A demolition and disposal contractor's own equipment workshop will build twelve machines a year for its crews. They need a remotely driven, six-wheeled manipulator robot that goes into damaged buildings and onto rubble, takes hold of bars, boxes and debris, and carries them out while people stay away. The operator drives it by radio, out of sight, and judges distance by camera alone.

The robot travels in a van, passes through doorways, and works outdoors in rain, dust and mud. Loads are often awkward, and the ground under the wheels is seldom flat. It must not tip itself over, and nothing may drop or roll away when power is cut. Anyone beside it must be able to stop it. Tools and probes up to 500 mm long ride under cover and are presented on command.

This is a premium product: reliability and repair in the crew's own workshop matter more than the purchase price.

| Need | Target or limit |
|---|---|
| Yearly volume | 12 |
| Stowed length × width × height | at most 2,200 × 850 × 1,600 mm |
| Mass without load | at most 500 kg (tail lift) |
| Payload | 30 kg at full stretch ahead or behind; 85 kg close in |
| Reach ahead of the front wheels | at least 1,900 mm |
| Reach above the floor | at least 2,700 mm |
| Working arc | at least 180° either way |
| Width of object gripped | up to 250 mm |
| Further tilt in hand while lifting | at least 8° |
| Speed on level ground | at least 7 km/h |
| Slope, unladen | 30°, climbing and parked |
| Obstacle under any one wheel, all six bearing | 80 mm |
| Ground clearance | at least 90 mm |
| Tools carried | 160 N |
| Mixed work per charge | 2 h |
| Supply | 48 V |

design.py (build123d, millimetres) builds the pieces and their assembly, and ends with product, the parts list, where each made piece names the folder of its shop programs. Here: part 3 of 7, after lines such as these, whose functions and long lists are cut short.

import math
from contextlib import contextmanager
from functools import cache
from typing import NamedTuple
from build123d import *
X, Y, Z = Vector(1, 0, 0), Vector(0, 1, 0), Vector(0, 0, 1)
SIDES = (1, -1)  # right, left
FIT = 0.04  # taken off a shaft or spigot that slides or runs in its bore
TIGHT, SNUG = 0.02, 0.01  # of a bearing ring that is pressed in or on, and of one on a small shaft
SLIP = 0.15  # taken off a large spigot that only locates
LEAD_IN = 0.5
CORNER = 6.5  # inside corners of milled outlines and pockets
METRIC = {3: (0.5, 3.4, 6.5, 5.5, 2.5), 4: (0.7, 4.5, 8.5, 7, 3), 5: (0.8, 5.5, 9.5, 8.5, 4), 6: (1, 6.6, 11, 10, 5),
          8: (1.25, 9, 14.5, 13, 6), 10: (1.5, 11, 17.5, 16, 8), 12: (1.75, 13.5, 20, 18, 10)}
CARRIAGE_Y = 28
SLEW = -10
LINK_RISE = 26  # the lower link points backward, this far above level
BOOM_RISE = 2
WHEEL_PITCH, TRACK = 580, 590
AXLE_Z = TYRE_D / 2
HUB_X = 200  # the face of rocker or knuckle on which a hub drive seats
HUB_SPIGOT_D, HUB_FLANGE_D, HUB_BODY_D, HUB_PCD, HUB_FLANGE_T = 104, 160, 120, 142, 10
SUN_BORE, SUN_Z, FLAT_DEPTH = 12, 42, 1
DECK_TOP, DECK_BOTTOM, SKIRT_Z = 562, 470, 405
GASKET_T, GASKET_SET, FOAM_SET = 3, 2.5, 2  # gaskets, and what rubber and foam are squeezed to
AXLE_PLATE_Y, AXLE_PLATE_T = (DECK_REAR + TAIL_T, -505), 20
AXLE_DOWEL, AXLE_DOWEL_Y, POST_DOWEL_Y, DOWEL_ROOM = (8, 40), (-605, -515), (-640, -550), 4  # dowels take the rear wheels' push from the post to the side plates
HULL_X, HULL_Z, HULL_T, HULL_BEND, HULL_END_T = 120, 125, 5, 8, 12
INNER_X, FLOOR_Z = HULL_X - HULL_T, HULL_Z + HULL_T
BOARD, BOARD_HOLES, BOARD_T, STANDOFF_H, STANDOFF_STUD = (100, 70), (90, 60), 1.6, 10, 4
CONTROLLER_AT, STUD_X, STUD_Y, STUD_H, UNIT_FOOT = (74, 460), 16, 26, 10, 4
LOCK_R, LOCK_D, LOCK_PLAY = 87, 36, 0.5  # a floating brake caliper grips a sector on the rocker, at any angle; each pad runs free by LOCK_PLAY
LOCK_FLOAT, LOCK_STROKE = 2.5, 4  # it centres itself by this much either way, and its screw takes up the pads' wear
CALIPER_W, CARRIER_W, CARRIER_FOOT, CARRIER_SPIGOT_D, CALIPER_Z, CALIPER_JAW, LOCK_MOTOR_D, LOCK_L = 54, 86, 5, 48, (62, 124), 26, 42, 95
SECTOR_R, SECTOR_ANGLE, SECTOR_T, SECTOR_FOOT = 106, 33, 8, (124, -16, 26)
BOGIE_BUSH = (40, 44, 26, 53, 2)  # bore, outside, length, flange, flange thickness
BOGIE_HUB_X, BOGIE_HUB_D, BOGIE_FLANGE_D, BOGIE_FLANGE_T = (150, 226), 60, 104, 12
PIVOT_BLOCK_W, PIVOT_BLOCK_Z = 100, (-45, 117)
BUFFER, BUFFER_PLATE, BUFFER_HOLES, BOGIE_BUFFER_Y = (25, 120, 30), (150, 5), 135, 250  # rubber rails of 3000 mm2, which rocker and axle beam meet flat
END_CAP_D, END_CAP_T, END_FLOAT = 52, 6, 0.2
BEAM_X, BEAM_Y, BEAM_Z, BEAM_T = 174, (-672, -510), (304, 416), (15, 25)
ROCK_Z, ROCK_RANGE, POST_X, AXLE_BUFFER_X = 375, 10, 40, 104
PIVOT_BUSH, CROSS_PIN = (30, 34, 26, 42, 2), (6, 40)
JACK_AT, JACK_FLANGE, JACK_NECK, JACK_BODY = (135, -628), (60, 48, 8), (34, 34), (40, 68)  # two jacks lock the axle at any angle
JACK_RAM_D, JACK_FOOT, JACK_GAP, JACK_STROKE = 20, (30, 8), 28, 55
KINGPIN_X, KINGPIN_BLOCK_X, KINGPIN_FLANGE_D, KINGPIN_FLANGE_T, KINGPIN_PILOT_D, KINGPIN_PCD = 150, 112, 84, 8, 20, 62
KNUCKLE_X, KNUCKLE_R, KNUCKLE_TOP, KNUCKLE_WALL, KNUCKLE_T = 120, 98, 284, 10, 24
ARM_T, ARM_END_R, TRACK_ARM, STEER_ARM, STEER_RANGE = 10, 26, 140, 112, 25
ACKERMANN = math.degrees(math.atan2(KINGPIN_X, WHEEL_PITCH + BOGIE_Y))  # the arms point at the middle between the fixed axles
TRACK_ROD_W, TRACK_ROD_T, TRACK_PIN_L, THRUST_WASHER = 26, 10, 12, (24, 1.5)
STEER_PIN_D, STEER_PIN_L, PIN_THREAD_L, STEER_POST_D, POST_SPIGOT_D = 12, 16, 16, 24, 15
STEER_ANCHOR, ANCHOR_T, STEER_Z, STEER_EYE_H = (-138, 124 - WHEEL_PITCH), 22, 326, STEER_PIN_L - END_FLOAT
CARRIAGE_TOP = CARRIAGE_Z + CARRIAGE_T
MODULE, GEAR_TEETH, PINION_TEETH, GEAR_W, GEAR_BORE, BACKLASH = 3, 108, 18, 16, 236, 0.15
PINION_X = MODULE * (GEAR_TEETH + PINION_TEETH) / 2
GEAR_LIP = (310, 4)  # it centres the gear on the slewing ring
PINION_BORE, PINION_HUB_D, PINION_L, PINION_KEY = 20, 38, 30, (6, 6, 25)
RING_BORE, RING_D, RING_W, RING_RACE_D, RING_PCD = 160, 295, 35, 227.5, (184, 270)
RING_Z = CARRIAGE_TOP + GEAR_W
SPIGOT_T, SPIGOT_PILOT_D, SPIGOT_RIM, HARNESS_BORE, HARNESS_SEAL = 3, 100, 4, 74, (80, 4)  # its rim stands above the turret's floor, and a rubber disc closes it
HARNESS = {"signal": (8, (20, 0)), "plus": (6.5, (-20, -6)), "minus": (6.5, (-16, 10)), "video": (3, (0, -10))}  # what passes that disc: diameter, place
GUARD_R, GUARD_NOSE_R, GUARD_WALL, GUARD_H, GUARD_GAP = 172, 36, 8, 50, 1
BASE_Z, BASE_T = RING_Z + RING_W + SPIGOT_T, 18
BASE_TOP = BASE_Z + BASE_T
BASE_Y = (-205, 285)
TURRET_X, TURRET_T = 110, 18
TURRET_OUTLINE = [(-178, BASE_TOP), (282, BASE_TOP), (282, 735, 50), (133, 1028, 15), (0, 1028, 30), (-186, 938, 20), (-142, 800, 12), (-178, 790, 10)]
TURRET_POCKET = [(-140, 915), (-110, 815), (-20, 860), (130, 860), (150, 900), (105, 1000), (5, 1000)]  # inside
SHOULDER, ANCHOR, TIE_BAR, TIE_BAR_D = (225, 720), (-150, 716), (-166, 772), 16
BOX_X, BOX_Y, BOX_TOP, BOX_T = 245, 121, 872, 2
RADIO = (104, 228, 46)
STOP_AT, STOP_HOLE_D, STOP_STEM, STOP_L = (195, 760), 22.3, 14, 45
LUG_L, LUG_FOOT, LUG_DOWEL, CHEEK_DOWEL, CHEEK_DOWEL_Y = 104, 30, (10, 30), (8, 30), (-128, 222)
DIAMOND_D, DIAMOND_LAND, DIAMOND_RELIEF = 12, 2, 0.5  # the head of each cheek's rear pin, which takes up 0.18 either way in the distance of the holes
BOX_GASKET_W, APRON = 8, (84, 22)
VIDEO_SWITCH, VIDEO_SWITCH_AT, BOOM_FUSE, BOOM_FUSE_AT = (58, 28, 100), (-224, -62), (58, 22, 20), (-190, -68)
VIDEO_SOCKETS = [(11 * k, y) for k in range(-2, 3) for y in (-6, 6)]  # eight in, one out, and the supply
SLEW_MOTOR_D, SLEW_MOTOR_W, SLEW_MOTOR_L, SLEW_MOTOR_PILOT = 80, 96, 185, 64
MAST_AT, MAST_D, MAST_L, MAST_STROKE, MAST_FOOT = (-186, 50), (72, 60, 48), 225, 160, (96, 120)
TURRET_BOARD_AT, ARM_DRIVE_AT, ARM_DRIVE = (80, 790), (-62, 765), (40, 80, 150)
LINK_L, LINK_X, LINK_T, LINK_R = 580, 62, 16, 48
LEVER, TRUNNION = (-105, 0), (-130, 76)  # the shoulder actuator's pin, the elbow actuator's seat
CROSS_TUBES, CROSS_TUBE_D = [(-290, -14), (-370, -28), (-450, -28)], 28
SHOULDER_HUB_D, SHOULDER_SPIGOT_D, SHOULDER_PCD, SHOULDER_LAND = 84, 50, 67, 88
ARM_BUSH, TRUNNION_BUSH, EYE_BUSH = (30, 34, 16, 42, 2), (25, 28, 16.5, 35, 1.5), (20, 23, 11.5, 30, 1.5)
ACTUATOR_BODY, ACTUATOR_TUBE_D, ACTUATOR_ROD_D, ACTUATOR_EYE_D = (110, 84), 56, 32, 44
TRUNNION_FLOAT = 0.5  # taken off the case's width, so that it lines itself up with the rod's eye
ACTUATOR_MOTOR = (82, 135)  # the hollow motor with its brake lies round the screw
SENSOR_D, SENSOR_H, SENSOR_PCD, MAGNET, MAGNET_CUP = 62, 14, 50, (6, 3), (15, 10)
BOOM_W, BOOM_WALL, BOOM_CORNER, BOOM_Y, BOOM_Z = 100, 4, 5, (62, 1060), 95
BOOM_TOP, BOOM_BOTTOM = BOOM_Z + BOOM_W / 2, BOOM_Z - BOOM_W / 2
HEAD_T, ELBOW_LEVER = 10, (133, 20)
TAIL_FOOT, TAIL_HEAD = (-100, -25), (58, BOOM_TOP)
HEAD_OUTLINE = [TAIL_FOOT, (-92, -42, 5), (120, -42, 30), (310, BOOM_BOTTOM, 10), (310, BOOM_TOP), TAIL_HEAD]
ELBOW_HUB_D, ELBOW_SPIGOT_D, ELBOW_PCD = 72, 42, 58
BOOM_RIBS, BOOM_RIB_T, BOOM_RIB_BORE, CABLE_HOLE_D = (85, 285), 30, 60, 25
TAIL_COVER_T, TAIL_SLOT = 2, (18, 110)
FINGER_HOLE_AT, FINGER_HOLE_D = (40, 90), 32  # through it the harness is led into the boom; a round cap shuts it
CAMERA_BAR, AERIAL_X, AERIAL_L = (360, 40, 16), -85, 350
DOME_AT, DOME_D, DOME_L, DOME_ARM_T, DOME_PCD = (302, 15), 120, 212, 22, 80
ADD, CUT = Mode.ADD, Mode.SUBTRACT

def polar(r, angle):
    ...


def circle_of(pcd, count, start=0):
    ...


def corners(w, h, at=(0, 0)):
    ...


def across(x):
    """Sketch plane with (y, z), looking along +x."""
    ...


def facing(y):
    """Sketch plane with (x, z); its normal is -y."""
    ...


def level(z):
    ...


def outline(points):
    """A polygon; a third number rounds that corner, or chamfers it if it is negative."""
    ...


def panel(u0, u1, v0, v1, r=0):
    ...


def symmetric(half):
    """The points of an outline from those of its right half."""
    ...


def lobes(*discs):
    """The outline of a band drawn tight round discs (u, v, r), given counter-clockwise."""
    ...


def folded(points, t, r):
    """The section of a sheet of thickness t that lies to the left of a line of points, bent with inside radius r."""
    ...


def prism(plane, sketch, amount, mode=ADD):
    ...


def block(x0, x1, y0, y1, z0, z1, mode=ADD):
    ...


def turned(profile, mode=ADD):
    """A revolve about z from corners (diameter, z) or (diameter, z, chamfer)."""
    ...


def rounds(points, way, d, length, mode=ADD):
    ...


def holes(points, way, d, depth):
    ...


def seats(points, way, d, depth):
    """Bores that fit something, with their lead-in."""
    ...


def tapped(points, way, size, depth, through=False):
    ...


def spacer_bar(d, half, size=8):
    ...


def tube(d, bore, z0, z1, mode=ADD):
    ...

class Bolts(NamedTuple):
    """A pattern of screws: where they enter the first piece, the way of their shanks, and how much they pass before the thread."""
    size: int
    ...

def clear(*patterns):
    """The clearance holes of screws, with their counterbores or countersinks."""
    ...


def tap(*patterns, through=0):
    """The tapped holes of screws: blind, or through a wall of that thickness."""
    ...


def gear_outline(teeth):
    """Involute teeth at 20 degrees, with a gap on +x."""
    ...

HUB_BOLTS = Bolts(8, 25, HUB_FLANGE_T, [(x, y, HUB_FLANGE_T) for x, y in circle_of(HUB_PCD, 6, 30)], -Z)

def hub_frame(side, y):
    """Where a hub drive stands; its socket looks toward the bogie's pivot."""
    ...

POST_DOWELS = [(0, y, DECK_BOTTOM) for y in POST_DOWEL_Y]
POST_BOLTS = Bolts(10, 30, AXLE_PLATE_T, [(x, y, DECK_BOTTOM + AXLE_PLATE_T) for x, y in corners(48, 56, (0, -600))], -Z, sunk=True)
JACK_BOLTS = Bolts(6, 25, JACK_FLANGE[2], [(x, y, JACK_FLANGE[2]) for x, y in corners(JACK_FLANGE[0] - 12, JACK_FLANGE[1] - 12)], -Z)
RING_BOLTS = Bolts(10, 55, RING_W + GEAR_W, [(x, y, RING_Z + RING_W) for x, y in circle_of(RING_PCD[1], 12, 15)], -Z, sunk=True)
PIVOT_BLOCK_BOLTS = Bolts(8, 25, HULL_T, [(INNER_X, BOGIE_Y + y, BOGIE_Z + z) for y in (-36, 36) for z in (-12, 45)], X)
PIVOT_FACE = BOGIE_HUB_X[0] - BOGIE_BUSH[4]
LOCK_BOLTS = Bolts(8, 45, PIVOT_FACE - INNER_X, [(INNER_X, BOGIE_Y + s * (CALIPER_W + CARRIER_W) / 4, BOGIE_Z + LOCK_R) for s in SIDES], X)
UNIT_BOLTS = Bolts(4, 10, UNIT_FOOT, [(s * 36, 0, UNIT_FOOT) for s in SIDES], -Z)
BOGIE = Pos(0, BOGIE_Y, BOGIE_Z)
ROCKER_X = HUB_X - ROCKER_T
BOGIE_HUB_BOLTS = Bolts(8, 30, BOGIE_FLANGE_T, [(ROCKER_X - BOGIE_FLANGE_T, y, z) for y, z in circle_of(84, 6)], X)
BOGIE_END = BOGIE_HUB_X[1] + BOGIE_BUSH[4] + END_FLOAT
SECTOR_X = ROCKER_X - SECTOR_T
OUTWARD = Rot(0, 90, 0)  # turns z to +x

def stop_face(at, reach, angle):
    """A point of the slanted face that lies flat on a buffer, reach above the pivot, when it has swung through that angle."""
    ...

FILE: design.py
def make_rocker_hub():
    (z0, z1), d = BOGIE_HUB_X, BOGIE_HUB_D - FIT
    with BuildPart() as hub:
        turned([(BOGIE_BUSH[1], z0, 1), (d, z0, LEAD_IN), (d, ROCKER_X - BOGIE_FLANGE_T), (BOGIE_FLANGE_D, ROCKER_X - BOGIE_FLANGE_T, 1), (BOGIE_FLANGE_D, ROCKER_X, LEAD_IN), (d, ROCKER_X), (d, z1, 1), (BOGIE_BUSH[1], z1, 1)])
        clear(BOGIE_HUB_BOLTS.seen_from(OUTWARD))
    return hub.part


def make_bogie_shaft():
    with BuildPart() as shaft:
        turned([(0, -BOGIE_END), (BOGIE_BUSH[0] - FIT, -BOGIE_END, 1), (BOGIE_BUSH[0] - FIT, BOGIE_END, 1), (0, BOGIE_END)])
        for s in SIDES:
            tapped([(0, 0, s * BOGIE_END)], Z * -s, 10, 22)
    return shaft.part


def make_end_cap():
    with BuildPart() as cap:
        turned([(11, 0), (END_CAP_D, 0, LEAD_IN), (END_CAP_D, END_CAP_T, 2), (11, END_CAP_T)])
    return cap.part


PIVOT_SET_X = (HULL_X + PIVOT_FACE) / 2


def make_pivot_block():
    """Both blocks are slid onto the shaft before they are screwed on: the shaft lines them up, and the hull's thin walls give."""
    w, (z0, z1), t = PIVOT_BLOCK_W / 2, PIVOT_BLOCK_Z, PIVOT_FACE - HULL_X
    with BuildPart() as pivot:
        prism(across(HULL_X), outline(symmetric([(w, z0, 10), (w, z1, 10)])), t)
        seats([(PIVOT_FACE, 0, 0)], -X, BOGIE_BUSH[0], t)
        seats([(PIVOT_FACE, 0, LOCK_R)], -X, CARRIER_SPIGOT_D, t)
        tap(PIVOT_BLOCK_BOLTS.seen_from(BOGIE), through=t)
        clear(LOCK_BOLTS.seen_from(BOGIE))
        tapped([(PIVOT_SET_X, 0, z0)], Z, 10, -z0 - 15, True)
    return pivot.part


def caliper_jaws(w, inner, room):
    """A block from x = inner to the outer jaw, with a throat that leaves the sector so much room on each side."""
    prism(across(inner), panel(-w / 2, w / 2, *CALIPER_Z), ROCKER_X + CALIPER_JAW - inner)
    block(SECTOR_X - room, ROCKER_X + room, -w, w, CALIPER_Z[0], SECTOR_R + 2, CUT)


def make_lock_carrier():
    """Its horns take the pads' drag and guide the caliper; its spigot passes that load to the pivot block, and seals the motor's way into the hull."""
    w = CALIPER_W / 2 + 0.1
    with BuildPart() as carrier:
        caliper_jaws(CARRIER_W, PIVOT_FACE, LOCK_FLOAT + LOCK_PLAY)
        block(PIVOT_FACE + CARRIER_FOOT, ROCKER_X + CALIPER_JAW, -w, w, *CALIPER_Z, CUT)
        rounds([(PIVOT_FACE, 0, LOCK_R)], -X, CARRIER_SPIGOT_D - FIT, PIVOT_FACE - HULL_X - LEAD_IN)
        holes([(HULL_X, 0, LOCK_R)], X, LOCK_MOTOR_D, PIVOT_FACE + CARRIER_FOOT - HULL_X)
        tap(LOCK_BOLTS.seen_from(BOGIE), through=14)
    return carrier.part


def make_lock_case():
    """The caliper slides in its carrier until both pads bear alike, wherever the rocker stands. Its motor reaches into the hull."""
    inner = PIVOT_FACE + CARRIER_FOOT + LOCK_FLOAT
    with BuildPart() as case:
        caliper_jaws(CALIPER_W, inner, 2)
        rounds([(ROCKER_X + LOCK_PLAY, 0, LOCK_R)], X, LOCK_D, 2)
        rounds([(inner, 0, LOCK_R)], -X, LOCK_MOTOR_D - 2 * FIT, inner - INNER_X + LOCK_L)
        holes([(PIVOT_FACE, 0, LOCK_R)], X, LOCK_D + 0.2, SECTOR_X - PIVOT_FACE)
    return case.part


def make_lock_bolt():
    """The caliper's piston with its pad."""
    with BuildPart() as bolt:
        turned([(0, PIVOT_FACE), (LOCK_D, PIVOT_FACE), (LOCK_D, SECTOR_X - LOCK_PLAY, LEAD_IN), (0, SECTOR_X - LOCK_PLAY)])
    return bolt.part


# ======== Rear axle ========

BEAM_INNER = (BEAM_Y[0] + BEAM_T[0], BEAM_Y[1] - BEAM_T[1])
BEAM_MID = sum(BEAM_Z) / 2
POST_Y = (BEAM_INNER[0] + PIVOT_BUSH[4], BEAM_INNER[1] - PIVOT_BUSH[4])
BEAM_BOLTS = [Bolts(8, t + 10, t, [(x, y, z) for x, z in corners(34, 76, (143, BEAM_MID))], way, sunk=True) for y, t, way in zip(BEAM_Y, BEAM_T, (Y, -Y))]
ANCHOR_BOLTS = Bolts(8, 40, ANCHOR_T, [(x, BEAM_Y[1] + ANCHOR_T, z) for x, z in ((-88, 335), (-88, 385), (-140, 360))], -Y, "ISO10642")
KINGPIN_FOOT = KNUCKLE_TOP + ARM_T

KINGPIN_SHOULDER = KINGPIN_FOOT + KINGPIN_FLANGE_T
KINGPIN_END = BEAM_Z[1] + PIVOT_BUSH[4] + END_FLOAT
KINGPIN_BOLTS = Bolts(8, 30, KINGPIN_FLANGE_T + ARM_T, [(x, y, KINGPIN_SHOULDER) for x, y in circle_of(KINGPIN_PCD, 4, 45)], -Z, "ISO10642")
KINGPINS = [Pos(s * KINGPIN_X, -WHEEL_PITCH, 0) for s in SIDES]
TRACK_PIN, STEER_PIN = (Vector(polar(r, 90 + ACKERMANN)) for r in (TRACK_ARM, STEER_ARM))
TRACK_ROD_Z = KNUCKLE_TOP - TRACK_PIN_L + THRUST_WASHER[1] + END_FLOAT / 2
STEER_REACH = KINGPINS[0].position + STEER_PIN - Vector(STEER_ANCHOR)
STEERING = Pos(*STEER_ANCHOR, STEER_Z) * Rot(0, 0, math.degrees(math.atan2(STEER_REACH.Y, STEER_REACH.X)))


def make_axle_post():
    with BuildPart() as post:
        prism(facing(POST_Y[0]), outline(symmetric([(POST_X, ROCK_Z - 36, 30), (POST_X, DECK_BOTTOM)])), POST_Y[0] - POST_Y[1])
        for y, way in zip(POST_Y, (Y, -Y)):
            seats([(0, y, ROCK_Z)], way, PIVOT_BUSH[1], POST_Y[1] - POST_Y[0])
        seats(POST_DOWELS, -Z, AXLE_DOWEL[0] - TIGHT, AXLE_DOWEL[1] - AXLE_PLATE_T + DOWEL_ROOM)
        tap(POST_BOLTS)
    return post.part


def beam_plate(y, way, bolts, top):
    prism(facing(y), outline(symmetric([(20, BEAM_Z[0] - 12, 4), (32, BEAM_Z[0], CORNER), (BEAM_X, BEAM_Z[0], 3), *top])), -way.Y * bolts.grip)
    seats([(0, y, ROCK_Z)], way, PIVOT_BUSH[0], bolts.grip)
    clear(*bolts.both())


def make_beam_rear_plate():
    with BuildPart() as plate:
        beam_plate(BEAM_Y[0], Y, BEAM_BOLTS[0], [(BEAM_X, BEAM_Z[1], 3)])
        tapped([(0, BEAM_Y[0] + BEAM_T[0] / 2, BEAM_Z[1])], -Z, 8, 30, True)
    return plate.part


def make_beam_front_plate():
    """Its top slopes off to both sides, and lands on the buffers"""
    top = [stop_face(x, DECK_BOTTOM - BUFFER[2] - ROCK_Z, ROCK_RANGE) for x in (BEAM_X, 50)]
    with BuildPart() as plate:
        beam_plate(BEAM_Y[1], -Y, BEAM_BOLTS[1], [(x, ROCK_Z + z, 3) for x, z in top])
        tap(ANCHOR_BOLTS, through=BEAM_T[1])
    return plate.part


AXLE_PIN = Pos(0, BEAM_Y[0], ROCK_Z) * Rot(0, 180, 0) * Rot(-90, 0, 0)  # z forward, y up
CROSS_PIN_Z = BEAM_Y[1] - BEAM_Y[0] + END_FLOAT + CROSS_PIN[0] / 2


def make_axle_pin():
    """A set screw on its flat keeps it from turning, and a cross pin in front of the beam from walking out."""
    d, end = PIVOT_BUSH[0], BEAM_Y[1] - BEAM_Y[0] + 12
    with BuildPart() as pin:
        turned([(0, -5), (44, -5, 1.5), (44, 0), (d - FIT, 0), (d - FIT, end, 1), (0, end)])
        block(-d, d, d / 2 - FLAT_DEPTH, d, BEAM_T[0] / 2 - 5, BEAM_T[0] / 2 + 5, CUT)
        holes([(-d / 2, 0, CROSS_PIN_Z)], X, CROSS_PIN[0] - TIGHT, d)
    return pin.part


def make_jack_case():
    """It stands on z = 0; its worm wheel is the ram's nut."""
    (w, length, t), (neck, down), (d, h) = JACK_FLANGE, JACK_NECK, JACK_BODY
    with BuildPart() as case:
        prism(level(0), outline([(*p, 5) for p in corners(w, length)]), t)
        turned([(0, -down), (neck, -down, 1), (neck, 0), (d, 0), (d, h, 2), (0, h)])
        rounds([(0, 0, 26)], Y, 32, 100)
        holes([(0, 0, -down)], Z, JACK_RAM_D + 0.2, down + h - 3)
        clear(JACK_BOLTS)
    return case.part


def make_jack_ram():
    (d, t), sole = JACK_FOOT, BEAM_Z[1] + JACK_GAP - DECK_BOTTOM - AXLE_PLATE_T
    with BuildPart() as ram:
        turned([(0, sole), (d, sole, 1), (d, sole + t, 3), (JACK_RAM_D, sole + t), (JACK_RAM_D, JACK_BODY[1] - 3), (0, JACK_BODY[1] - 3)])
    return ram.part


def make_kingpin_block():
    with BuildPart() as bearer:
        prism(level(BEAM_Z[0]), panel(KINGPIN_BLOCK_X, BEAM_X, *BEAM_INNER), BEAM_Z[1] - BEAM_Z[0])
        for z, way in zip(BEAM_Z, (Z, -Z)):
            seats([(KINGPIN_X, -WHEEL_PITCH, z)], way, PIVOT_BUSH[1], BEAM_Z[1] - BEAM_Z[0])
        tap(*BEAM_BOLTS)
    return bearer.part


def make_kingpin():
    with BuildPart() as pin:
        turned([(0, KNUCKLE_TOP - 6), (KINGPIN_PILOT_D - FIT, KNUCKLE_TOP - 6, LEAD_IN), (KINGPIN_PILOT_D - FIT, KINGPIN_FOOT), (KINGPIN_FLANGE_D, KINGPIN_FOOT, LEAD_IN), (KINGPIN_FLANGE_D, KINGPIN_SHOULDER, LEAD_IN),
                (PIVOT_BUSH[0] - FIT, KINGPIN_SHOULDER), (PIVOT_BUSH[0] - FIT, KINGPIN_END, 1), (0, KINGPIN_END)])
        clear(KINGPIN_BOLTS)
        tapped([(0, 0, KINGPIN_END)], -Z, 10, 22)
    return pin.part


@cache
def make_right_knuckle():
    """The origin is on the kingpin's axis."""
    inner, face, r, room = KNUCKLE_X - KINGPIN_X, HUB_X - KINGPIN_X, KNUCKLE_R, KNUCKLE_R - KNUCKLE_WALL
    with BuildPart() as knuckle:
        prism(across(inner), outline([(-r, AXLE_Z - r, r - 1), (r, AXLE_Z - r, r - 1), (r, KNUCKLE_TOP, 20), (-r, KNUCKLE_TOP, 6)]), face - inner)
        with BuildSketch(across(inner)):  # room for the brake cap, open to the front for its cable
            add(outline([(-room, AXLE_Z - room, room - 1), (0, AXLE_Z - room), (30, AXLE_Z - r - 5), (r + 5, AXLE_Z - r - 5), (r + 5, AXLE_Z + 60), (-room, AXLE_Z + 60, 20)]))
        extrude(amount=face - inner - KNUCKLE_T, mode=CUT)
        seats([(face, 0, AXLE_Z)], -X, HUB_SPIGOT_D, KNUCKLE_T)
        tap(HUB_BOLTS.seen_from(hub_frame(1, -WHEEL_PITCH).inverse() * KINGPINS[0]))
        seats([(0, 0, KNUCKLE_TOP)], -Z, KINGPIN_PILOT_D, 10)
        tap(KINGPIN_BOLTS)
    return knuckle.part


def make_left_knuckle():
    with BuildPart() as knuckle:
        add(mirror(make_right_knuckle(), Plane.YZ, mode=Mode.PRIVATE))
    return knuckle.part


def make_steering_arm():
    with BuildPart() as arm:
        prism(level(KNUCKLE_TOP), lobes((0, 0, KINGPIN_FLANGE_D / 2 + 2), (TRACK_PIN.X, TRACK_PIN.Y, ARM_END_R)), ARM_T)
        holes([(0, 0, KNUCKLE_TOP)], Z, KINGPIN_PILOT_D + 0.3, ARM_T)
        holes(KINGPIN_BOLTS.at(KINGPIN_FLANGE_T), -Z, METRIC[8][1], ARM_T)
        holes([STEER_PIN + Z * KNUCKLE_TOP], Z, POST_SPIGOT_D + 0.25, ARM_T)
        tapped([TRACK_PIN + Z * KNUCKLE_TOP], Z, 10, ARM_T, True)
    return arm.part


def make_track_rod():
    half = KINGPIN_X + TRACK_PIN.X
    with BuildPart() as rod:
        with BuildSketch():
            SlotCenterToCenter(2 * half, TRACK_ROD_W)
        extrude(amount=TRACK_ROD_T)
        seats([(s * half, 0, TRACK_ROD_T) for s in SIDES], -Z, STEER_PIN_D + 2, TRACK_ROD_T)
    return rod.part


def make_steering_anchor():
    (x, y), y0, top = STEER_ANCHOR, BEAM_Y[1], STEER_Z - STEER_EYE_H / 2
    with BuildPart() as anchor:
        prism(level(top - 16), outline([(x - 14, y0), (-74, y0), (-74, y0 + ANCHOR_T), (x + 14, y0 + ANCHOR_T, 10), (x + 14, y + 14, 13), (x - 14, y + 14, 13)]), 16)
        block(x - 14, -74, y0, y0 + ANCHOR_T, top, 398)
        clear(ANCHOR_BOLTS)
        tapped([(x, y, top)], -Z, 10, 16, True)
    return anchor.part


def make_steering_case():
    """The origin is in its eye; the rod goes out along x."""
    with BuildPart() as case:
        rounds([(0, 0, -STEER_EYE_H / 2)], Z, 26, STEER_EYE_H)
        block(0, 24, -10, 10, -STEER_EYE_H / 2, STEER_EYE_H / 2)
        prism(across(22), lobes((0, 0, 21), (0, 40, 21)), 34)
        rounds([(56, 0, 0)], X, 36, 144)
        rounds([(56, 0, 40)], X, 38, 85)
        holes([(200, 0, 0)], -X, 20.2, 150)
        holes([(0, 0, -STEER_EYE_H / 2)], Z, STEER_PIN_D, STEER_EYE_H)
    return case.part


def make_steering_rod():
    end = STEER_REACH.length
    with BuildPart() as rod:
        rounds([(end - 165, 0, 0)], X, 20, 150)
        block(end - 16, end, -8, 8, -6, 6)
        rounds([(end, 0, -STEER_EYE_H / 2)], Z, 26, STEER_EYE_H)
        holes([(end, 0, -STEER_EYE_H / 2)], Z, STEER_PIN_D, STEER_EYE_H)
    return rod.part


def make_steering_post():
    """Welded into the right steering arm, it lifts the actuator's pin over the knuckle."""
    top = STEER_Z - STEER_EYE_H / 2 - KINGPIN_FOOT
    with BuildPart() as post:
        turned([(0, 1 - ARM_T), (POST_SPIGOT_D, 1 - ARM_T, 1), (POST_SPIGOT_D, 0), (STEER_POST_D, 0), (STEER_POST_D, top, 2), (0, top)])
        tapped([(0, 0, top)], -Z, 10, PIN_THREAD_L + 2.5)
    return post.part


# ======== Slewing ring and turret: the origin is on the slew axis ========

CARRIAGE = Pos(0, CARRIAGE_Y, 0)
TURRET = CARRIAGE * Rot(0, 0, SLEW)
TURRET_OUT = TURRET_X + TURRET_T
WING_X, WING_Y = BOX_X - BOX_T, BOX_Y - BOX_T
BASE_BOLTS = Bolts(10, 30, BASE_T + SPIGOT_T, [(x, y, BASE_TOP) for x, y in circle_of(RING_PCD[0], 12, 15)], -Z, sunk=True)
TURRET_BOLTS = Bolts(8, 30, BASE_T, [(TURRET_X + TURRET_T / 2, y, BASE_Z) for y in (-160, -95, -35, 110, 185, 260)], Z, sunk=True)
GUARD_BOLTS = Bolts(4, 30, BASE_T, [(*polar(GUARD_R + GUARD_WALL / 2, a), BASE_TOP) for a in (70, 110, 180, 250, 290)], -Z, sunk=True)
SLEW_MOTOR_BOLTS = Bolts(6, 25, 10, [(x, y, BASE_TOP + 10) for x, y in corners(76, 76, (PINION_X, 0))], -Z)
LUG_BOLTS = Bolts(10, 45, LUG_FOOT, [(LINK_X + TURRET_T / 2, ANCHOR[0] + s * 39, BASE_TOP + LUG_FOOT) for s in SIDES], -Z)
LUG_DOWEL_AT = (LINK_X + TURRET_T / 2, ANCHOR[0])  # the dowels take the shoulder actuator's thrust
CHEEK_DOWELS = {s: [(s * (TURRET_X + TURRET_T / 2), y, BASE_TOP) for y in CHEEK_DOWEL_Y] for s in SIDES}  # so does each cheek's round dowel; with the diamond pin behind it, it keeps the shoulder's bushes in line
TIE_BOLTS = Bolts(8, 30, TURRET_T, [(TURRET_OUT, *TIE_BAR)], -X, sunk=True)
BOX_BOLTS = Bolts(4, 10, BOX_T, [(BOX_X, y, BASE_Z + BASE_T / 2) for y in (-90, 0, 90)], -X, "ISO7380")
BOX_END_BOLTS = [Bolts(4, 10, BOX_T, [(180, s * BOX_Y, BASE_Z + BASE_T / 2)], Y * -s, "ISO7380") for s in SIDES]
RADIO_X = (TURRET_OUT + BOX_X) / 2 + 3
RADIO_BOLTS = Bolts(4, 10, BOX_T, [(x, y, BOX_TOP - BOX_T) for x, y in corners(60, 180, (RADIO_X, 0))], Z, "ISO7380")
MAST_BOLTS = Bolts(6, 20, 8, [(x, y, BASE_TOP + 8) for x, y in corners(MAST_FOOT[0] - 16, MAST_FOOT[1] - 16, MAST_AT)], -Z)
ARM_DRIVE_BOLTS = Bolts(4, 12, 3, [(-TURRET_OUT - 3, ARM_DRIVE_AT[0], ARM_DRIVE_AT[1] + s * (ARM_DRIVE[2] / 2 + 7)) for s in SIDES], X)
TURRET_BOARD = Pos(TURRET_OUT + STANDOFF_H, *TURRET_BOARD_AT) * OUTWARD
BOX_UNITS = {name: Pos(*at, BASE_TOP) * Rot(0, 0, 90) for name, at in (("Video switch", VIDEO_SWITCH_AT), ("Boom fuse", BOOM_FUSE_AT))}
APRON_BOLTS = Bolts(4, 10, BOX_T, [(-TURRET_OUT - BOX_T, MAST_AT[1] + s * 32, BOX_TOP + 14) for s in SIDES], X, "ISO7380")
BOX_LEAD_HOLE, BOX_LEAD_D = (TURRET_OUT + 12, BOX_Y, SHOULDER[1]), 9
TURRET_CABLE_HOLES, TURRET_CABLE_D = {1: (55, 700), -1: (8, 700)}, 50
PINION = TURRET * Pos(PINION_X, 0, CARRIAGE_TOP + 1) * Rot(0, 0, 180 + 180 / PINION_TEETH + SLEW * GEAR_TEETH / PINION_TEETH)


def sensor_bolts(x, at):
    return Bolts(4, 20, SENSOR_H, [(x + SENSOR_H, at[0] + y, at[1] + z) for y, z in circle_of(SENSOR_PCD, 3, 90)], -X)


def make_ring_gear(toothed=True):
    with BuildPart() as gear:
        if toothed:
            prism(level(CARRIAGE_TOP), gear_outline(GEAR_TEETH), GEAR_W)
        else:
            rounds([(0, 0, CARRIAGE_TOP)], Z, MODULE * (GEAR_TEETH + 2), GEAR_W)
        turned([(RING_D + FIT, RING_Z), (GEAR_LIP[0], RING_Z), (GEAR_LIP[0], RING_Z + GEAR_LIP[1], LEAD_IN), (RING_D + FIT, RING_Z + GEAR_LIP[1], LEAD_IN)])
        holes([(0, 0, CARRIAGE_TOP)], Z, GEAR_BORE, GEAR_W)
        holes(RING_BOLTS.at(RING_W), -Z, METRIC[10][1], GEAR_W)
    return gear.part


PINION_SET_Z, PINION_KEYWAY = (GEAR_W + PINION_L) / 2, PINION_BORE / 2 + 2.8


def make_pinion(toothed=True):
    with BuildPart() as pinion:
        if toothed:
            prism(level(0), gear_outline(PINION_TEETH), GEAR_W)
        else:
            rounds([(0, 0, 0)], Z, MODULE * (PINION_TEETH + 2), GEAR_W)
        rounds([(0, 0, GEAR_W)], Z, PINION_HUB_D, PINION_L - GEAR_W)
        seats([(0, 0, PINION_L)], -Z, PINION_BORE, PINION_L)
        if toothed:
            block(0, PINION_KEYWAY, -PINION_KEY[0] / 2, PINION_KEY[0] / 2, 0, PINION_L, CUT)
        tapped([(-PINION_HUB_D / 2, 0, PINION_SET_Z)], X, 6, 11, True)
    return pinion.part


def key_outline():
    with BuildSketch(mode=Mode.PRIVATE) as sketch:
        with Locations((0, PINION_L / 2)):
            SlotOverall(PINION_KEY[2], PINION_KEY[0], rotation=90)
    return sketch.sketch


def make_pinion_key():
    with BuildPart() as key:
        prism(across(PINION_BORE / 2 - 3.5), key_outline(), PINION_KEY[1])
    return key.part


def make_slew_motor():
    at = [(PINION_X, 0, BASE_TOP)]
    with BuildPart() as motor:
        prism(level(BASE_TOP), outline([(*p, 6) for p in corners(SLEW_MOTOR_W, SLEW_MOTOR_W, (PINION_X, 0))]), 10)
        rounds(at, Z, SLEW_MOTOR_D, 80)
        rounds(at, Z, 62, SLEW_MOTOR_L)
        rounds(at, -Z, SLEW_MOTOR_PILOT - FIT, 30)
        holes([(PINION_X, 0, BASE_TOP - 30)], Z, PINION_BORE + 5.2, 80)
        clear(SLEW_MOTOR_BOLTS)
    return motor.part


def make_slew_motor_shaft():
    with BuildPart() as shaft:
        end = BASE_TOP + 49.8 - CARRIAGE_TOP - 1
        turned([(0, 0), (PINION_BORE - FIT, 0, 1), (PINION_BORE - FIT, PINION_L), (PINION_BORE + 5, PINION_L), (PINION_BORE + 5, end), (0, end)])
        prism(across(PINION_BORE / 2 - 3.5), key_outline(), PINION_KEY[1], CUT)
    return shaft.part


def make_slew_outer_ring():
    with BuildPart() as ring:
        middle = RING_Z + RING_W / 2
        turned([(RING_D, RING_Z, 1), (RING_D, RING_Z + RING_W, 1), (RING_RACE_D + 0.4, RING_Z + RING_W), (RING_RACE_D + 0.4, middle + 5), (RING_RACE_D + 10.4, middle), (RING_RACE_D + 0.4, middle - 5), (RING_RACE_D + 0.4, RING_Z)])
        clear(RING_BOLTS)
    return ring.part


def make_slew_inner_ring():
    with BuildPart() as ring:
        middle = RING_Z + RING_W / 2
        turned([(RING_BORE, RING_Z, 1), (RING_RACE_D, RING_Z), (RING_RACE_D, middle - 5), (RING_RACE_D + 10, middle), (RING_RACE_D, middle + 5), (RING_RACE_D, RING_Z + RING_W), (RING_BORE, RING_Z + RING_W, 1)])
        tap(BASE_BOLTS, through=RING_W)
    return ring.part


HARNESS_SEAL_Z = BASE_TOP + SPIGOT_RIM - HARNESS_SEAL[1]


def make_slew_spigot():
    z, rim, seat = BASE_Z - SPIGOT_T, BASE_TOP + SPIGOT_RIM, HARNESS_SEAL[0]
    with BuildPart() as spigot:
        turned([(HARNESS_BORE, z - 8, 2), (RING_BORE - FIT, z - 8, 1), (RING_BORE - FIT, z), (210, z), (210, BASE_Z), (SPIGOT_PILOT_D - SLIP, BASE_Z), (SPIGOT_PILOT_D - SLIP, rim, 2),
                (seat, rim, LEAD_IN), (seat, HARNESS_SEAL_Z), (HARNESS_BORE, HARNESS_SEAL_Z)])
        holes(BASE_BOLTS.at(BASE_T), -Z, METRIC[10][1], SPIGOT_T)
    return spigot.part


def make_harness_seal():
    """It turns with the turret and with the cables, which are bedded in it with sealant."""
    d, t = HARNESS_SEAL
    with BuildPart() as seal:
        rounds([(0, 0, HARNESS_SEAL_Z)], Z, d, t)
        for cable_d, at in HARNESS.values():
            holes([(*at, HARNESS_SEAL_Z)], Z, cable_d, t)
    return seal.part


def make_turret_base():
    with BuildPart() as base:
        prism(level(BASE_Z), outline(symmetric([(TURRET_OUT, BASE_Y[0], 15), (TURRET_OUT + 8, -WING_Y - 10, 0), (TURRET_OUT + 18, -WING_Y, CORNER), (WING_X, -WING_Y, 3), (WING_X, WING_Y, 3),
                                                (TURRET_OUT + 18, WING_Y, CORNER), (TURRET_OUT + 8, WING_Y + 10, 0), (TURRET_OUT, BASE_Y[1], 10)])), BASE_T)
        prism(level(BASE_TOP), panel(-95, 95, 192, BASE_Y[1] - 15, 12), -12, CUT)
        seats([(0, 0, BASE_TOP)], -Z, SPIGOT_PILOT_D, BASE_T)
        seats([(PINION_X, 0, BASE_TOP)], -Z, SLEW_MOTOR_PILOT, BASE_T)
        seats([(s * LUG_DOWEL_AT[0], LUG_DOWEL_AT[1], BASE_TOP) for s in SIDES], -Z, LUG_DOWEL[0] - TIGHT, BASE_T)
        seats(CHEEK_DOWELS[1] + CHEEK_DOWELS[-1], -Z, CHEEK_DOWEL[0] - TIGHT, BASE_T)
        clear(BASE_BOLTS, GUARD_BOLTS, *TURRET_BOLTS.both())
        tap(SLEW_MOTOR_BOLTS, MAST_BOLTS, *LUG_BOLTS.both(), through=BASE_T)
        tap(*(UNIT_BOLTS.seen_from(at.inverse()) for at in BOX_UNITS.values()))
        tap(*BOX_BOLTS.both(), *BOX_END_BOLTS[0].both(), *BOX_END_BOLTS[1].both())
    return base.part


GUARD_ANGLE = math.degrees(math.acos((GUARD_R - GUARD_NOSE_R) / PINION_X))
GUARD_STRAIGHT = PINION_X * math.sin(math.radians(GUARD_ANGLE))


def make_gear_guard():
    with BuildPart() as guard:
        prism(level(BASE_Z), lobes((0, 0, GUARD_R + GUARD_WALL), (PINION_X, 0, GUARD_NOSE_R + GUARD_WALL)), -GUARD_H)
        prism(level(BASE_Z), lobes((0, 0, GUARD_R), (PINION_X, 0, GUARD_NOSE_R)), -GUARD_H, CUT)
        with Locations(Rot(0, 0, GUARD_ANGLE) * Pos(GUARD_R, -GUARD_STRAIGHT / 2, BASE_Z)):  # where the ends of the band meet
            Box(4 * GUARD_WALL, GUARD_GAP, 3 * GUARD_H, mode=CUT)
        tap(GUARD_BOLTS)
    return guard.part


def turret_cheek(side):
    inner = side * TURRET_X
    prism(across(inner), outline(TURRET_OUTLINE), side * TURRET_T)
    prism(across(inner), outline([(*p, 12) for p in TURRET_POCKET]), side * 11, CUT)
    seats([(inner, *SHOULDER)], X * side, ARM_BUSH[1], TURRET_T)
    holes([(inner, *TURRET_CABLE_HOLES[side])], X * side, TURRET_CABLE_D, TURRET_T)
    (rear, front), proud = CHEEK_DOWELS[side], CHEEK_DOWEL[1] - BASE_T
    seats([rear], Z, DIAMOND_D + TIGHT, proud + 1)
    seats([front], Z, CHEEK_DOWEL[0] + TIGHT, proud + 4)
    clear(TIE_BOLTS if side > 0 else TIE_BOLTS.mirrored())
    tap(TURRET_BOLTS if side > 0 else TURRET_BOLTS.mirrored())


def make_right_turret_cheek():
    with BuildPart() as cheek:
        turret_cheek(1)
        holes([(TURRET_X, *map(sum, zip(SHOULDER, polar(LEVER[0], -LINK_RISE))))], X, EYE_BUSH[0] + 4, TURRET_T)  # the way in for the actuator's pin
        tap(sensor_bolts(TURRET_OUT, SHOULDER), through=TURRET_T)
        tapped([(TURRET_BOARD * Pos(x, y, -STANDOFF_H)).position for x, y in corners(*BOARD_HOLES)], -X, 3, TURRET_T, True)
    return cheek.part


def make_left_turret_cheek():
    with BuildPart() as cheek:
        turret_cheek(-1)
        tap(ARM_DRIVE_BOLTS, APRON_BOLTS, through=TURRET_T)
    return cheek.part


def make_diamond_pin():
    """Its shank is pressed into the base until the head seats, with the lands across the cheek."""
    d, length = CHEEK_DOWEL
    r, land = DIAMOND_D / 2, DIAMOND_LAND / 2
    with BuildPart() as diamond:
        turned([(0, 0), (d, 0, LEAD_IN), (d, BASE_T), (DIAMOND_D - FIT, BASE_T), (DIAMOND_D - FIT, length, LEAD_IN), (0, length)])
        with BuildSketch(level(BASE_T)):
            Circle(DIAMOND_D)
            add(outline(symmetric([(0, DIAMOND_RELIEF - r), (r, -land), (r, land), (0, r - DIAMOND_RELIEF)])), mode=CUT)
        extrude(amount=length - BASE_T, mode=CUT)
    return diamond.part


def make_tie_bar():
    with BuildPart() as bar:
        spacer_bar(TIE_BAR_D, TURRET_X)
    return bar.part


def make_anchor_lug():
    y, z = ANCHOR
    with BuildPart() as lug:
        prism(across(LINK_X), outline([(y + p[0], *p[1:]) for p in symmetric([(LUG_L / 2, BASE_TOP), (LUG_L / 2, BASE_TOP + LUG_FOOT, 2), (26, BASE_TOP + LUG_FOOT, 4.2), (26, z + 26, 25)])]), TURRET_T)
        seats([(LINK_X, y, z)], X, TRUNNION_BUSH[1], TURRET_T)
        seats([(*LUG_DOWEL_AT, BASE_TOP)], Z, LUG_DOWEL[0] + TIGHT, z - BASE_TOP)
        clear(LUG_BOLTS)
    return lug.part


def turret_box(side):
    """Its corners are closed, and sealed before it is fitted."""
    bend, inner = 2 * BOX_T, TURRET_OUT + FOAM_SET
    prism(level(BASE_Z), folded([(side * x, side * y) for x, y in ((TURRET_OUT + 19, -BOX_Y), (BOX_X, -BOX_Y), (BOX_X, BOX_Y), (TURRET_OUT + 19, BOX_Y))], BOX_T, BOX_T), BOX_TOP - bend - BASE_Z)
    for s in SIDES:
        block(side * inner, side * (BOX_X - bend), s * WING_Y, s * BOX_Y, BASE_TOP + 0.5, BOX_TOP)
    prism(facing(BOX_Y - bend), folded([(side * x, z) for x, z in ((BOX_X, BOX_TOP - 20), (BOX_X, BOX_TOP), (inner, BOX_TOP))][::side], BOX_T, BOX_T), 2 * (BOX_Y - bend))
    block(side * inner, side * (BOX_X - bend), 0.3 - WING_Y, WING_Y - 0.3, BOX_TOP - BOX_T, BOX_TOP)
    clear(*(b if side > 0 else b.mirrored() for b in (BOX_BOLTS, *BOX_END_BOLTS)))


def make_box_gasket():
    """On the turret's cheek; the box's edge presses into it."""
    y, w = BOX_Y + 3, BOX_GASKET_W
    with BuildPart() as gasket:
        prism(across(TURRET_OUT), outline(symmetric([(y - w, BOX_TOP - w, 2), (y - w, BASE_TOP), (y, BASE_TOP), (y, BOX_TOP)])), GASKET_T)
    return gasket.part


def make_mast_apron():
    """It covers the slot by which the left box passes the mast."""
    (x, y), (w, h) = MAST_AT, APRON
    with BuildPart() as apron:
        prism(facing(y + w / 2), folded([(x, BOX_TOP), (-TURRET_OUT, BOX_TOP), (-TURRET_OUT, BOX_TOP + h)], BOX_T, BOX_T), w)
        holes([(x, y, BOX_TOP)], Z, MAST_D[0] + 1, BOX_T)
        clear(APRON_BOLTS)
    return apron.part


def make_video_switch():
    w, t, h = VIDEO_SWITCH
    with BuildPart() as switch:
        prism(level(0), outline([(*p, 3) for p in corners(w, t)]), h)
        block(-42, 42, -9, 9, 0, UNIT_FOOT)
        rounds([(x, y, h) for x, y in VIDEO_SOCKETS], Z, 7, STUD_H)
        clear(UNIT_BOLTS)
    return switch.part


def make_right_box():
    with BuildPart() as box:
        turret_box(1)
        clear(RADIO_BOLTS)
        holes([(RADIO_X - 20, 60, BOX_TOP)], -Z, 24, BOX_T)
        holes([(STOP_AT[0], -BOX_Y, STOP_AT[1])], Y, STOP_HOLE_D, BOX_T)
        holes([BOX_LEAD_HOLE], -Y, BOX_LEAD_D, BOX_T)
    return box.part


def make_left_box():
    (x, y), r = MAST_AT, MAST_D[0] / 2 + 1
    with BuildPart() as box:
        turret_box(-1)
        prism(level(BOX_TOP), outline([(-TURRET_OUT, y - r), (-TURRET_OUT, y + r), (x - r, y + r, r - 0.5), (x - r, y - r, r - 0.5)]), -BOX_T, CUT)
    return box.part


def make_radio():
    w, length, h = RADIO
    with BuildPart() as radio:
        prism(level(BOX_TOP), outline([(*p, 5) for p in corners(w, length, (RADIO_X, 0))]), h)
        for y in (-85, -50, -15, 75):  # ports
            rounds([(RADIO_X + w / 2, y, BOX_TOP + h / 2)], X, 20, 4)
        tap(RADIO_BOLTS, through=10)
    return radio.part


def make_radio_lid():
    w, length, h = RADIO
    with BuildPart() as lid:
        prism(level(BOX_TOP + h), outline([(*p, 6) for p in corners(w + 4, length + 4, (RADIO_X, 0))]), 8)
    return lid.part


def make_stop_button():
    """In a 22.3 panel hole; the panel's face is z = 0."""
    with BuildPart() as button:
        turned([(0, -STOP_STEM), (22, -STOP_STEM), (22, 0), (29.5, 0), (29.5, 11), (20, 11), (20, 20), (40, 20), (40, 39, 7), (0, 39)])
    return button.part


def make_stop_contacts():
    """The panel's back is z = 0."""
    with BuildPart() as contacts:
        tube(29, 22, -STOP_STEM, 0)
        block(-15, 15, -20, 20, -STOP_L, -STOP_STEM)
    return contacts.part


def make_arm_drive():
    (y, z), (t, w, h) = ARM_DRIVE_AT, ARM_DRIVE
    with BuildPart() as drive:
        block(-TURRET_OUT - t, -TURRET_OUT, y - w / 2, y + w / 2, z - h / 2, z + h / 2)
        block(-TURRET_OUT - 3, -TURRET_OUT, y - w / 2, y + w / 2, z - h / 2 - 14, z + h / 2 + 14)
        for k in range(-3, 4):
            block(-TURRET_OUT - t, -TURRET_OUT - t + 8, y + 10 * k - 2.5, y + 10 * k + 2.5, z - h / 2, z + h / 2, CUT)
        clear(ARM_DRIVE_BOLTS)
    return drive.part


def make_mast_case():
    with BuildPart() as case:
        prism(level(BASE_TOP), outline([(*p, 6) for p in corners(*MAST_FOOT, MAST_AT)]), 8)
        rounds([(*MAST_AT, BASE_TOP)], Z, MAST_D[0], MAST_L)
        holes([(*MAST_AT, BASE_TOP + 20)], Z, MAST_D[1] + 0.2, MAST_L)
        block(MAST_AT[0] - 3, MAST_AT[0] + 3, MAST_AT[1] + MAST_D[1] / 2 - 2, MAST_AT[1] + MAST_D[0] / 2 - 2, BASE_TOP + 20, BASE_TOP + MAST_L)
        clear(MAST_BOLTS)
    return case.part


MAST = Pos(*MAST_AT, BASE_TOP)
MAST_TOP = MAST_L + 14
PAN_Z, TILT_Z = MAST_TOP + 30, MAST_TOP + 92


def make_mast_middle():
    with BuildPart() as stage:
        turned([(0, 20), (MAST_D[1], 20), (MAST_D[1], MAST_L + 6), (MAST_D[2] + 0.2, MAST_L + 6), (MAST_D[2] + 0.2, 26), (0, 26)])
        block(-3.1, 3.1, MAST_D[1] / 2 - 2.1, MAST_D[1], 20, MAST_L + 6, CUT)
        block(-3, 3, MAST_D[2] / 2 - 2, MAST_D[2] / 2 + 2, 26, MAST_L + 6)
    return stage.part


MAST_HEAD_BOLTS = Bolts(5, 12, 6, [(x, y, MAST_TOP + 6) for x, y in corners(40, 100)], -Z)


def head_flange():
    return outline([(*p, 14) for p in corners(66, 116)])


def make_mast_top():
    with BuildPart() as stage:
        rounds([(0, 0, 26)], Z, MAST_D[2], MAST_TOP - 26)
        prism(level(MAST_TOP), head_flange(), -8)
        block(-3.1, 3.1, MAST_D[2] / 2 - 2.1, MAST_D[2], 26, MAST_L + 6, CUT)
        tap(MAST_HEAD_BOLTS, through=8)
    return stage.part


def make_head_base():
    with BuildPart() as base:
        turned([(0, MAST_TOP), (62, MAST_TOP), (62, PAN_Z), (30.2, PAN_Z), (30.2, PAN_Z - 15), (0, PAN_Z - 15)])
        prism(level(MAST_TOP), head_flange(), 6)
        clear(MAST_HEAD_BOLTS)
    return base.part


def make_head_yoke():
    with BuildPart() as yoke:
        turned([(0, PAN_Z - 15), (30, PAN_Z - 15), (30, PAN_Z + 0.3), (62, PAN_Z + 0.3), (62, PAN_Z + 10), (0, PAN_Z + 10)])
        prism(across(-48), outline(symmetric([(22, PAN_Z + 4), (22, TILT_Z + 22, 21)])), 96)
        block(-36.2, 36.2, -30, 30, PAN_Z + 13, TILT_Z + 30, CUT)
        holes([(-44, 0, TILT_Z)], X, 20.2, 88)
    return yoke.part


def make_head_ball():
    with BuildPart() as ball:
        with Locations((0, 0, TILT_Z)):
            Sphere(46)
        block(-36, 36, -42, 42, TILT_Z - 50, TILT_Z + 50, Mode.INTERSECT)
        rounds([(-43.8, 0, TILT_Z)], X, 20, 87.6)
        holes([(0, 42, TILT_Z)], -Y, 30, 3)
    return ball.part


# ======== Lower link: the origin is on the shoulder axis ========

LINK = TURRET * Pos(0, *SHOULDER) * Rot(-LINK_RISE, 0, 0)
BOOM = LINK * Pos(0, -LINK_L, 0) * Rot(LINK_RISE + BOOM_RISE, 0, 0)
LINK_OUT = LINK_X + LINK_T
ELBOW = (-LINK_L, 0)
SHOULDER_BOLTS = Bolts(8, 25, LINK_T, [(LINK_OUT, y, z) for y, z in circle_of(SHOULDER_PCD, 6, 30)], -X, sunk=True)
CROSS_BOLTS = Bolts(8, 25, LINK_T, [(LINK_OUT, y, z) for y, z in CROSS_TUBES], -X, sunk=True)
SHOULDER_HUB_X = TURRET_X - ARM_BUSH[4]
HEAD_X = BOOM_W / 2 + HEAD_T


def actuator_frame(base, trunnion, end):
    """The place of an actuator (on its trunnion, y along the rod) and its length to the eye."""
    eye = (base.inverse() * end).position - Vector(0, *trunnion)
    return base * Pos(0, *trunnion) * Rot(math.degrees(math.atan2(eye.Z, eye.Y)), 0, 0), eye.length


SHOULDER_ACTUATOR, SHOULDER_REACH = actuator_frame(TURRET, ANCHOR, LINK * Pos(0, *LEVER))
ELBOW_ACTUATOR, ELBOW_REACH = actuator_frame(LINK, TRUNNION, BOOM * Pos(0, *ELBOW_LEVER))


def link_plate(side):
    inner = side * LINK_X
    prism(across(inner), lobes((0, 0, LINK_R + 2), (*TRUNNION, 32), (*ELBOW, LINK_R - 6), (CROSS_TUBES[-1][0], -18, LINK_R - 18)), side * LINK_T)
    for points in ([(-175, -28, 10), (-265, -28, 10), (-275, 0, 10), (-330, 0, 10), (-330, 58, 10), (-175, 78, 10)], [(-350, 0, 10), (-520, 0, 10), (-520, 32, 10), (-350, 56, 10)]):
        prism(across(inner), outline(points), side * 9, CUT)  # lightened from inside
    prism(across(inner), panel(-255, -181, -10, 30, 12), side * LINK_T, CUT)  # the harness passes here
    way = X * side
    seats([(inner, 0, 0)], way, SHOULDER_SPIGOT_D, LINK_T)
    for at, bush in ((ELBOW, ARM_BUSH), (TRUNNION, TRUNNION_BUSH), (LEVER, EYE_BUSH)):
        seats([(inner, *at)], way, bush[1], LINK_T)
    clear(*(b if side > 0 else b.mirrored() for b in (SHOULDER_BOLTS, CROSS_BOLTS)))


def make_right_link_plate():
    with BuildPart() as plate:
        link_plate(1)
        tap(sensor_bolts(LINK_OUT, ELBOW), through=LINK_T)
    return plate.part


def make_left_link_plate():
    with BuildPart() as plate:
        link_plate(-1)
    return plate.part

def pivot_hub(d, half, spigot, end):
    turned([(ARM_BUSH[0], -end, LEAD_IN), (spigot - FIT, -end, LEAD_IN), (spigot - FIT, -half), (d, -half, LEAD_IN), (d, half, LEAD_IN), (spigot - FIT, half), (spigot - FIT, end, LEAD_IN), (ARM_BUSH[0], end, LEAD_IN)])
    tapped([(0, d / 2, 0)], -Y, 10, d / 2 - 10, True)


def make_shoulder_hub():
    with BuildPart() as hub:
        pivot_hub(SHOULDER_HUB_D, LINK_X, SHOULDER_SPIGOT_D, SHOULDER_HUB_X)
        for s in SIDES:  # relieved, so that the land can be honed in one stroke
            seats([(0, 0, s * SHOULDER_HUB_X)], Z * -s, ARM_BUSH[0] + 2, SHOULDER_HUB_X - SHOULDER_LAND)
        tap(*(b.seen_from(OUTWARD) for b in SHOULDER_BOLTS.both()))
    return hub.part


def make_cross_tube():
    with BuildPart() as bar:
        spacer_bar(CROSS_TUBE_D, LINK_X)
    return bar.part


def pivot_pin(d, half, magnet=False):
    turned([(0, -half), (d - FIT, -half, 1), (d - FIT, half, 1), (0, half)])
    block(-d, d, d / 2 - FLAT_DEPTH, d, -8, 8, CUT)  # the set screw bears on this flat
    if magnet:
        holes([(0, 0, half)], -Z, MAGNET_CUP[0], MAGNET_CUP[1])  # the induction coil hardens only the skin, so this pocket stays soft


def make_magnet_cup():
    """Non-magnetic, so that the steel pin doesn't short the sensor's field."""
    d, length = MAGNET_CUP
    with BuildPart() as cup:
        turned([(0, -length), (d - 0.1, -length, LEAD_IN), (d - 0.1, 0, LEAD_IN), (0, 0)])
        holes([(0, 0, 0)], -Z, MAGNET[0] + 0.1, MAGNET[1])
    return cup.part


def make_shoulder_pin():
    with BuildPart() as pin:
        pivot_pin(ARM_BUSH[0], TURRET_OUT - 1, True)
    return pin.part


def make_elbow_pin():
    with BuildPart() as pin:
        pivot_pin(ARM_BUSH[0], LINK_OUT - 1, True)
    return pin.part


def make_shoulder_eye_pin():
    with BuildPart() as pin:
        pivot_pin(EYE_BUSH[0], LINK_OUT)
    return pin.part


def make_elbow_eye_pin():
    with BuildPart() as pin:
        pivot_pin(EYE_BUSH[0], HEAD_X)
    return pin.part


def make_angle_sensor():
    with BuildPart() as sensor:
        rounds([(0, 0, 0)], X, SENSOR_D, SENSOR_H)
        rounds([(0, 0, 0)], X, 36, SENSOR_H + 5)
        clear(sensor_bolts(0, (0, 0)))
    return sensor.part


def make_actuator_case(tube_end):
    (length, h), half = ACTUATOR_BODY, LINK_X - TRUNNION_BUSH[4] - TRUNNION_FLOAT / 2
    with BuildPart() as case:
        prism(across(-half), outline([(*p, h / 2 - 2) for p in corners(length, h)]), 2 * half)
        rounds([(-LINK_OUT, 0, 0)], X, TRUNNION_BUSH[0] - FIT, 2 * LINK_OUT)
        rounds([(0, 0, 0)], Y, *ACTUATOR_MOTOR)
        rounds([(0, 0, 0)], Y, ACTUATOR_TUBE_D, tube_end)
        rounds([(0, 0, 0)], -Y, 24, length / 2 + 2)  # the cap of its load cell
        holes([(0, tube_end, 0)], -Y, ACTUATOR_ROD_D + 0.2, tube_end + 35)
    return case.part


def make_actuator_rod(reach, half, set_angle):
    """The origin is in its eye."""
    with BuildPart() as rod:
        rounds([(0, 0, 0)], -Y, ACTUATOR_ROD_D, reach + 15)
        rounds([(-half, 0, 0)], X, ACTUATOR_EYE_D, 2 * half)
        holes([(-half, 0, 0)], X, EYE_BUSH[0], 2 * half)
        holes([(0, 0, 0)], Y.rotate(Axis.X, set_angle), 8, ACTUATOR_EYE_D)
    return rod.part


# ======== Boom: the origin is on the elbow axis ========

PLUG_W = BOOM_W - 2 * BOOM_WALL - 0.4
ELBOW_BOLTS = Bolts(5, 20, HEAD_T, [(HEAD_X, y, z) for y, z in circle_of(ELBOW_PCD, 4, 45)], -X, "ISO10642")
HEAD_BOLTS = Bolts(8, 30, HEAD_T + BOOM_WALL + 0.2, [(HEAD_X, y, BOOM_Z + z) for y in BOOM_RIBS for z in (-30, 30)], -X, "ISO10642")
CAMERA_BAR_BOLTS = Bolts(6, 25, CAMERA_BAR[2] + BOOM_WALL + 0.2, [(s * 16, BOOM_RIBS[0], BOOM_TOP + CAMERA_BAR[2]) for s in SIDES], -Z, sunk=True)
DOME_ARM_BOLTS = Bolts(8, 25, CAMERA_BAR[2], [(x, BOOM_RIBS[0], BOOM_TOP + CAMERA_BAR[2]) for x in (130, 165)], -Z, sunk=True)
DOME_BOLTS = Bolts(5, 30, DOME_ARM_T, [(DOME_AT[0] + x, DOME_AT[1] + y, BOOM_TOP) for x, y in circle_of(DOME_PCD, 4, 45)], -Z)
DOME_LAMP_Y, BOOM_LEAD_Y = 150, 150
TAIL_WAY = (Vector(0, *TAIL_HEAD) - Vector(0, *TAIL_FOOT))
TAIL_COVER = Pos(0, *TAIL_FOOT) * Rot(math.degrees(math.atan2(TAIL_WAY.Z, TAIL_WAY.Y)), 0, 0)
TAIL_COVER_BOLTS = Bolts(4, 10, TAIL_COVER_T, [(HEAD_X - HEAD_T / 2, y, TAIL_COVER_T) for y in (30, 115, 200)], -Z, "ISO7380")
PLUG_BOLTS = Bolts(8, 16, BOOM_WALL + 0.2, [(BOOM_W / 2, BOOM_Y[1] - y, BOOM_Z + z) for y in (15, 45) for z in (-30, 30)], -X, "ISO7380")


def head_cheek(side):
    prism(across(side * BOOM_W / 2), outline(HEAD_OUTLINE), side * HEAD_T)
    for at, d in (((0, 0), ELBOW_SPIGOT_D), (ELBOW_LEVER, EYE_BUSH[1])):
        seats([(side * BOOM_W / 2, *at)], X * side, d, HEAD_T)
    holes([(side * BOOM_W / 2, *FINGER_HOLE_AT)], X * side, FINGER_HOLE_D, HEAD_T)
    clear(*(b if side > 0 else b.mirrored() for b in (ELBOW_BOLTS, HEAD_BOLTS)))
    tap((TAIL_COVER_BOLTS if side > 0 else TAIL_COVER_BOLTS.mirrored()).seen_from(TAIL_COVER.inverse()))


def make_right_head_cheek():
    with BuildPart() as cheek:
        head_cheek(1)
    return cheek.part


def make_left_head_cheek():
    with BuildPart() as cheek:
        head_cheek(-1)
    return cheek.part


def make_elbow_hub():
    with BuildPart() as hub:
        pivot_hub(ELBOW_HUB_D, BOOM_W / 2, ELBOW_SPIGOT_D, HEAD_X)
        tap(*(b.seen_from(OUTWARD) for b in ELBOW_BOLTS.both()))
    return hub.part


def make_tail_cover():
    with BuildPart() as cover:
        prism(level(0), panel(-HEAD_X, HEAD_X, 0, TAIL_WAY.length - 2, 3), TAIL_COVER_T)
        with BuildSketch():
            with Locations((-28, 85)):
                SlotOverall(TAIL_SLOT[1], TAIL_SLOT[0], rotation=90)
        extrude(amount=TAIL_COVER_T, mode=CUT)
        clear(*TAIL_COVER_BOLTS.both())
    return cover.part


def make_boom():
    half = BOOM_W / 2
    with BuildPart() as boom:
        with BuildSketch(facing(BOOM_Y[1])):
            with Locations((0, BOOM_Z)):
                RectangleRounded(BOOM_W, BOOM_W, BOOM_CORNER)
                RectangleRounded(BOOM_W - 2 * BOOM_WALL, BOOM_W - 2 * BOOM_WALL, BOOM_CORNER - BOOM_WALL, mode=CUT)
        extrude(amount=BOOM_Y[1] - BOOM_Y[0])
        holes([(-half, y, z) for _, y, z in HEAD_BOLTS.points + PLUG_BOLTS.points], X, METRIC[8][1], BOOM_W)
        holes(CAMERA_BAR_BOLTS.at(CAMERA_BAR[2]), -Z, METRIC[6][1], BOOM_WALL)
        holes([(0, BOOM_LEAD_Y, BOOM_TOP)], -Z, CABLE_HOLE_D, BOOM_WALL)  # leads of the domes and the aerial
    return boom.part


def make_boom_rib():
    y = BOOM_RIBS[0]
    with BuildPart() as rib:
        prism(facing(y + BOOM_RIB_T / 2), outline([(*p, 3) for p in corners(PLUG_W, PLUG_W, (0, BOOM_Z))]), BOOM_RIB_T)
        holes([(0, y - BOOM_RIB_T / 2, BOOM_Z)], Y, BOOM_RIB_BORE - 16, BOOM_RIB_T)
        tap(*HEAD_BOLTS._replace(points=HEAD_BOLTS.points[:2]).both(), CAMERA_BAR_BOLTS)
    return rib.part


def make_camera_bar():
    length, w, t = CAMERA_BAR
    with BuildPart() as bar:
        prism(level(BOOM_TOP), outline([(*p, 6) for p in corners(length, w, (0, BOOM_RIBS[0]))]), t)
        clear(CAMERA_BAR_BOLTS, *DOME_ARM_BOLTS.both())
        tapped([(AERIAL_X, BOOM_RIBS[0], BOOM_TOP)], Z, 10, t, True)
    return bar.part


def make_aerial():
    with BuildPart() as aerial:
        turned([(0, -CAMERA_BAR[2]), (10, -CAMERA_BAR[2]), (10, 0), (18, 0), (18, 25), (10, 50), (5, 60), (4, AERIAL_L, 1), (0, AERIAL_L)])
    return aerial.part
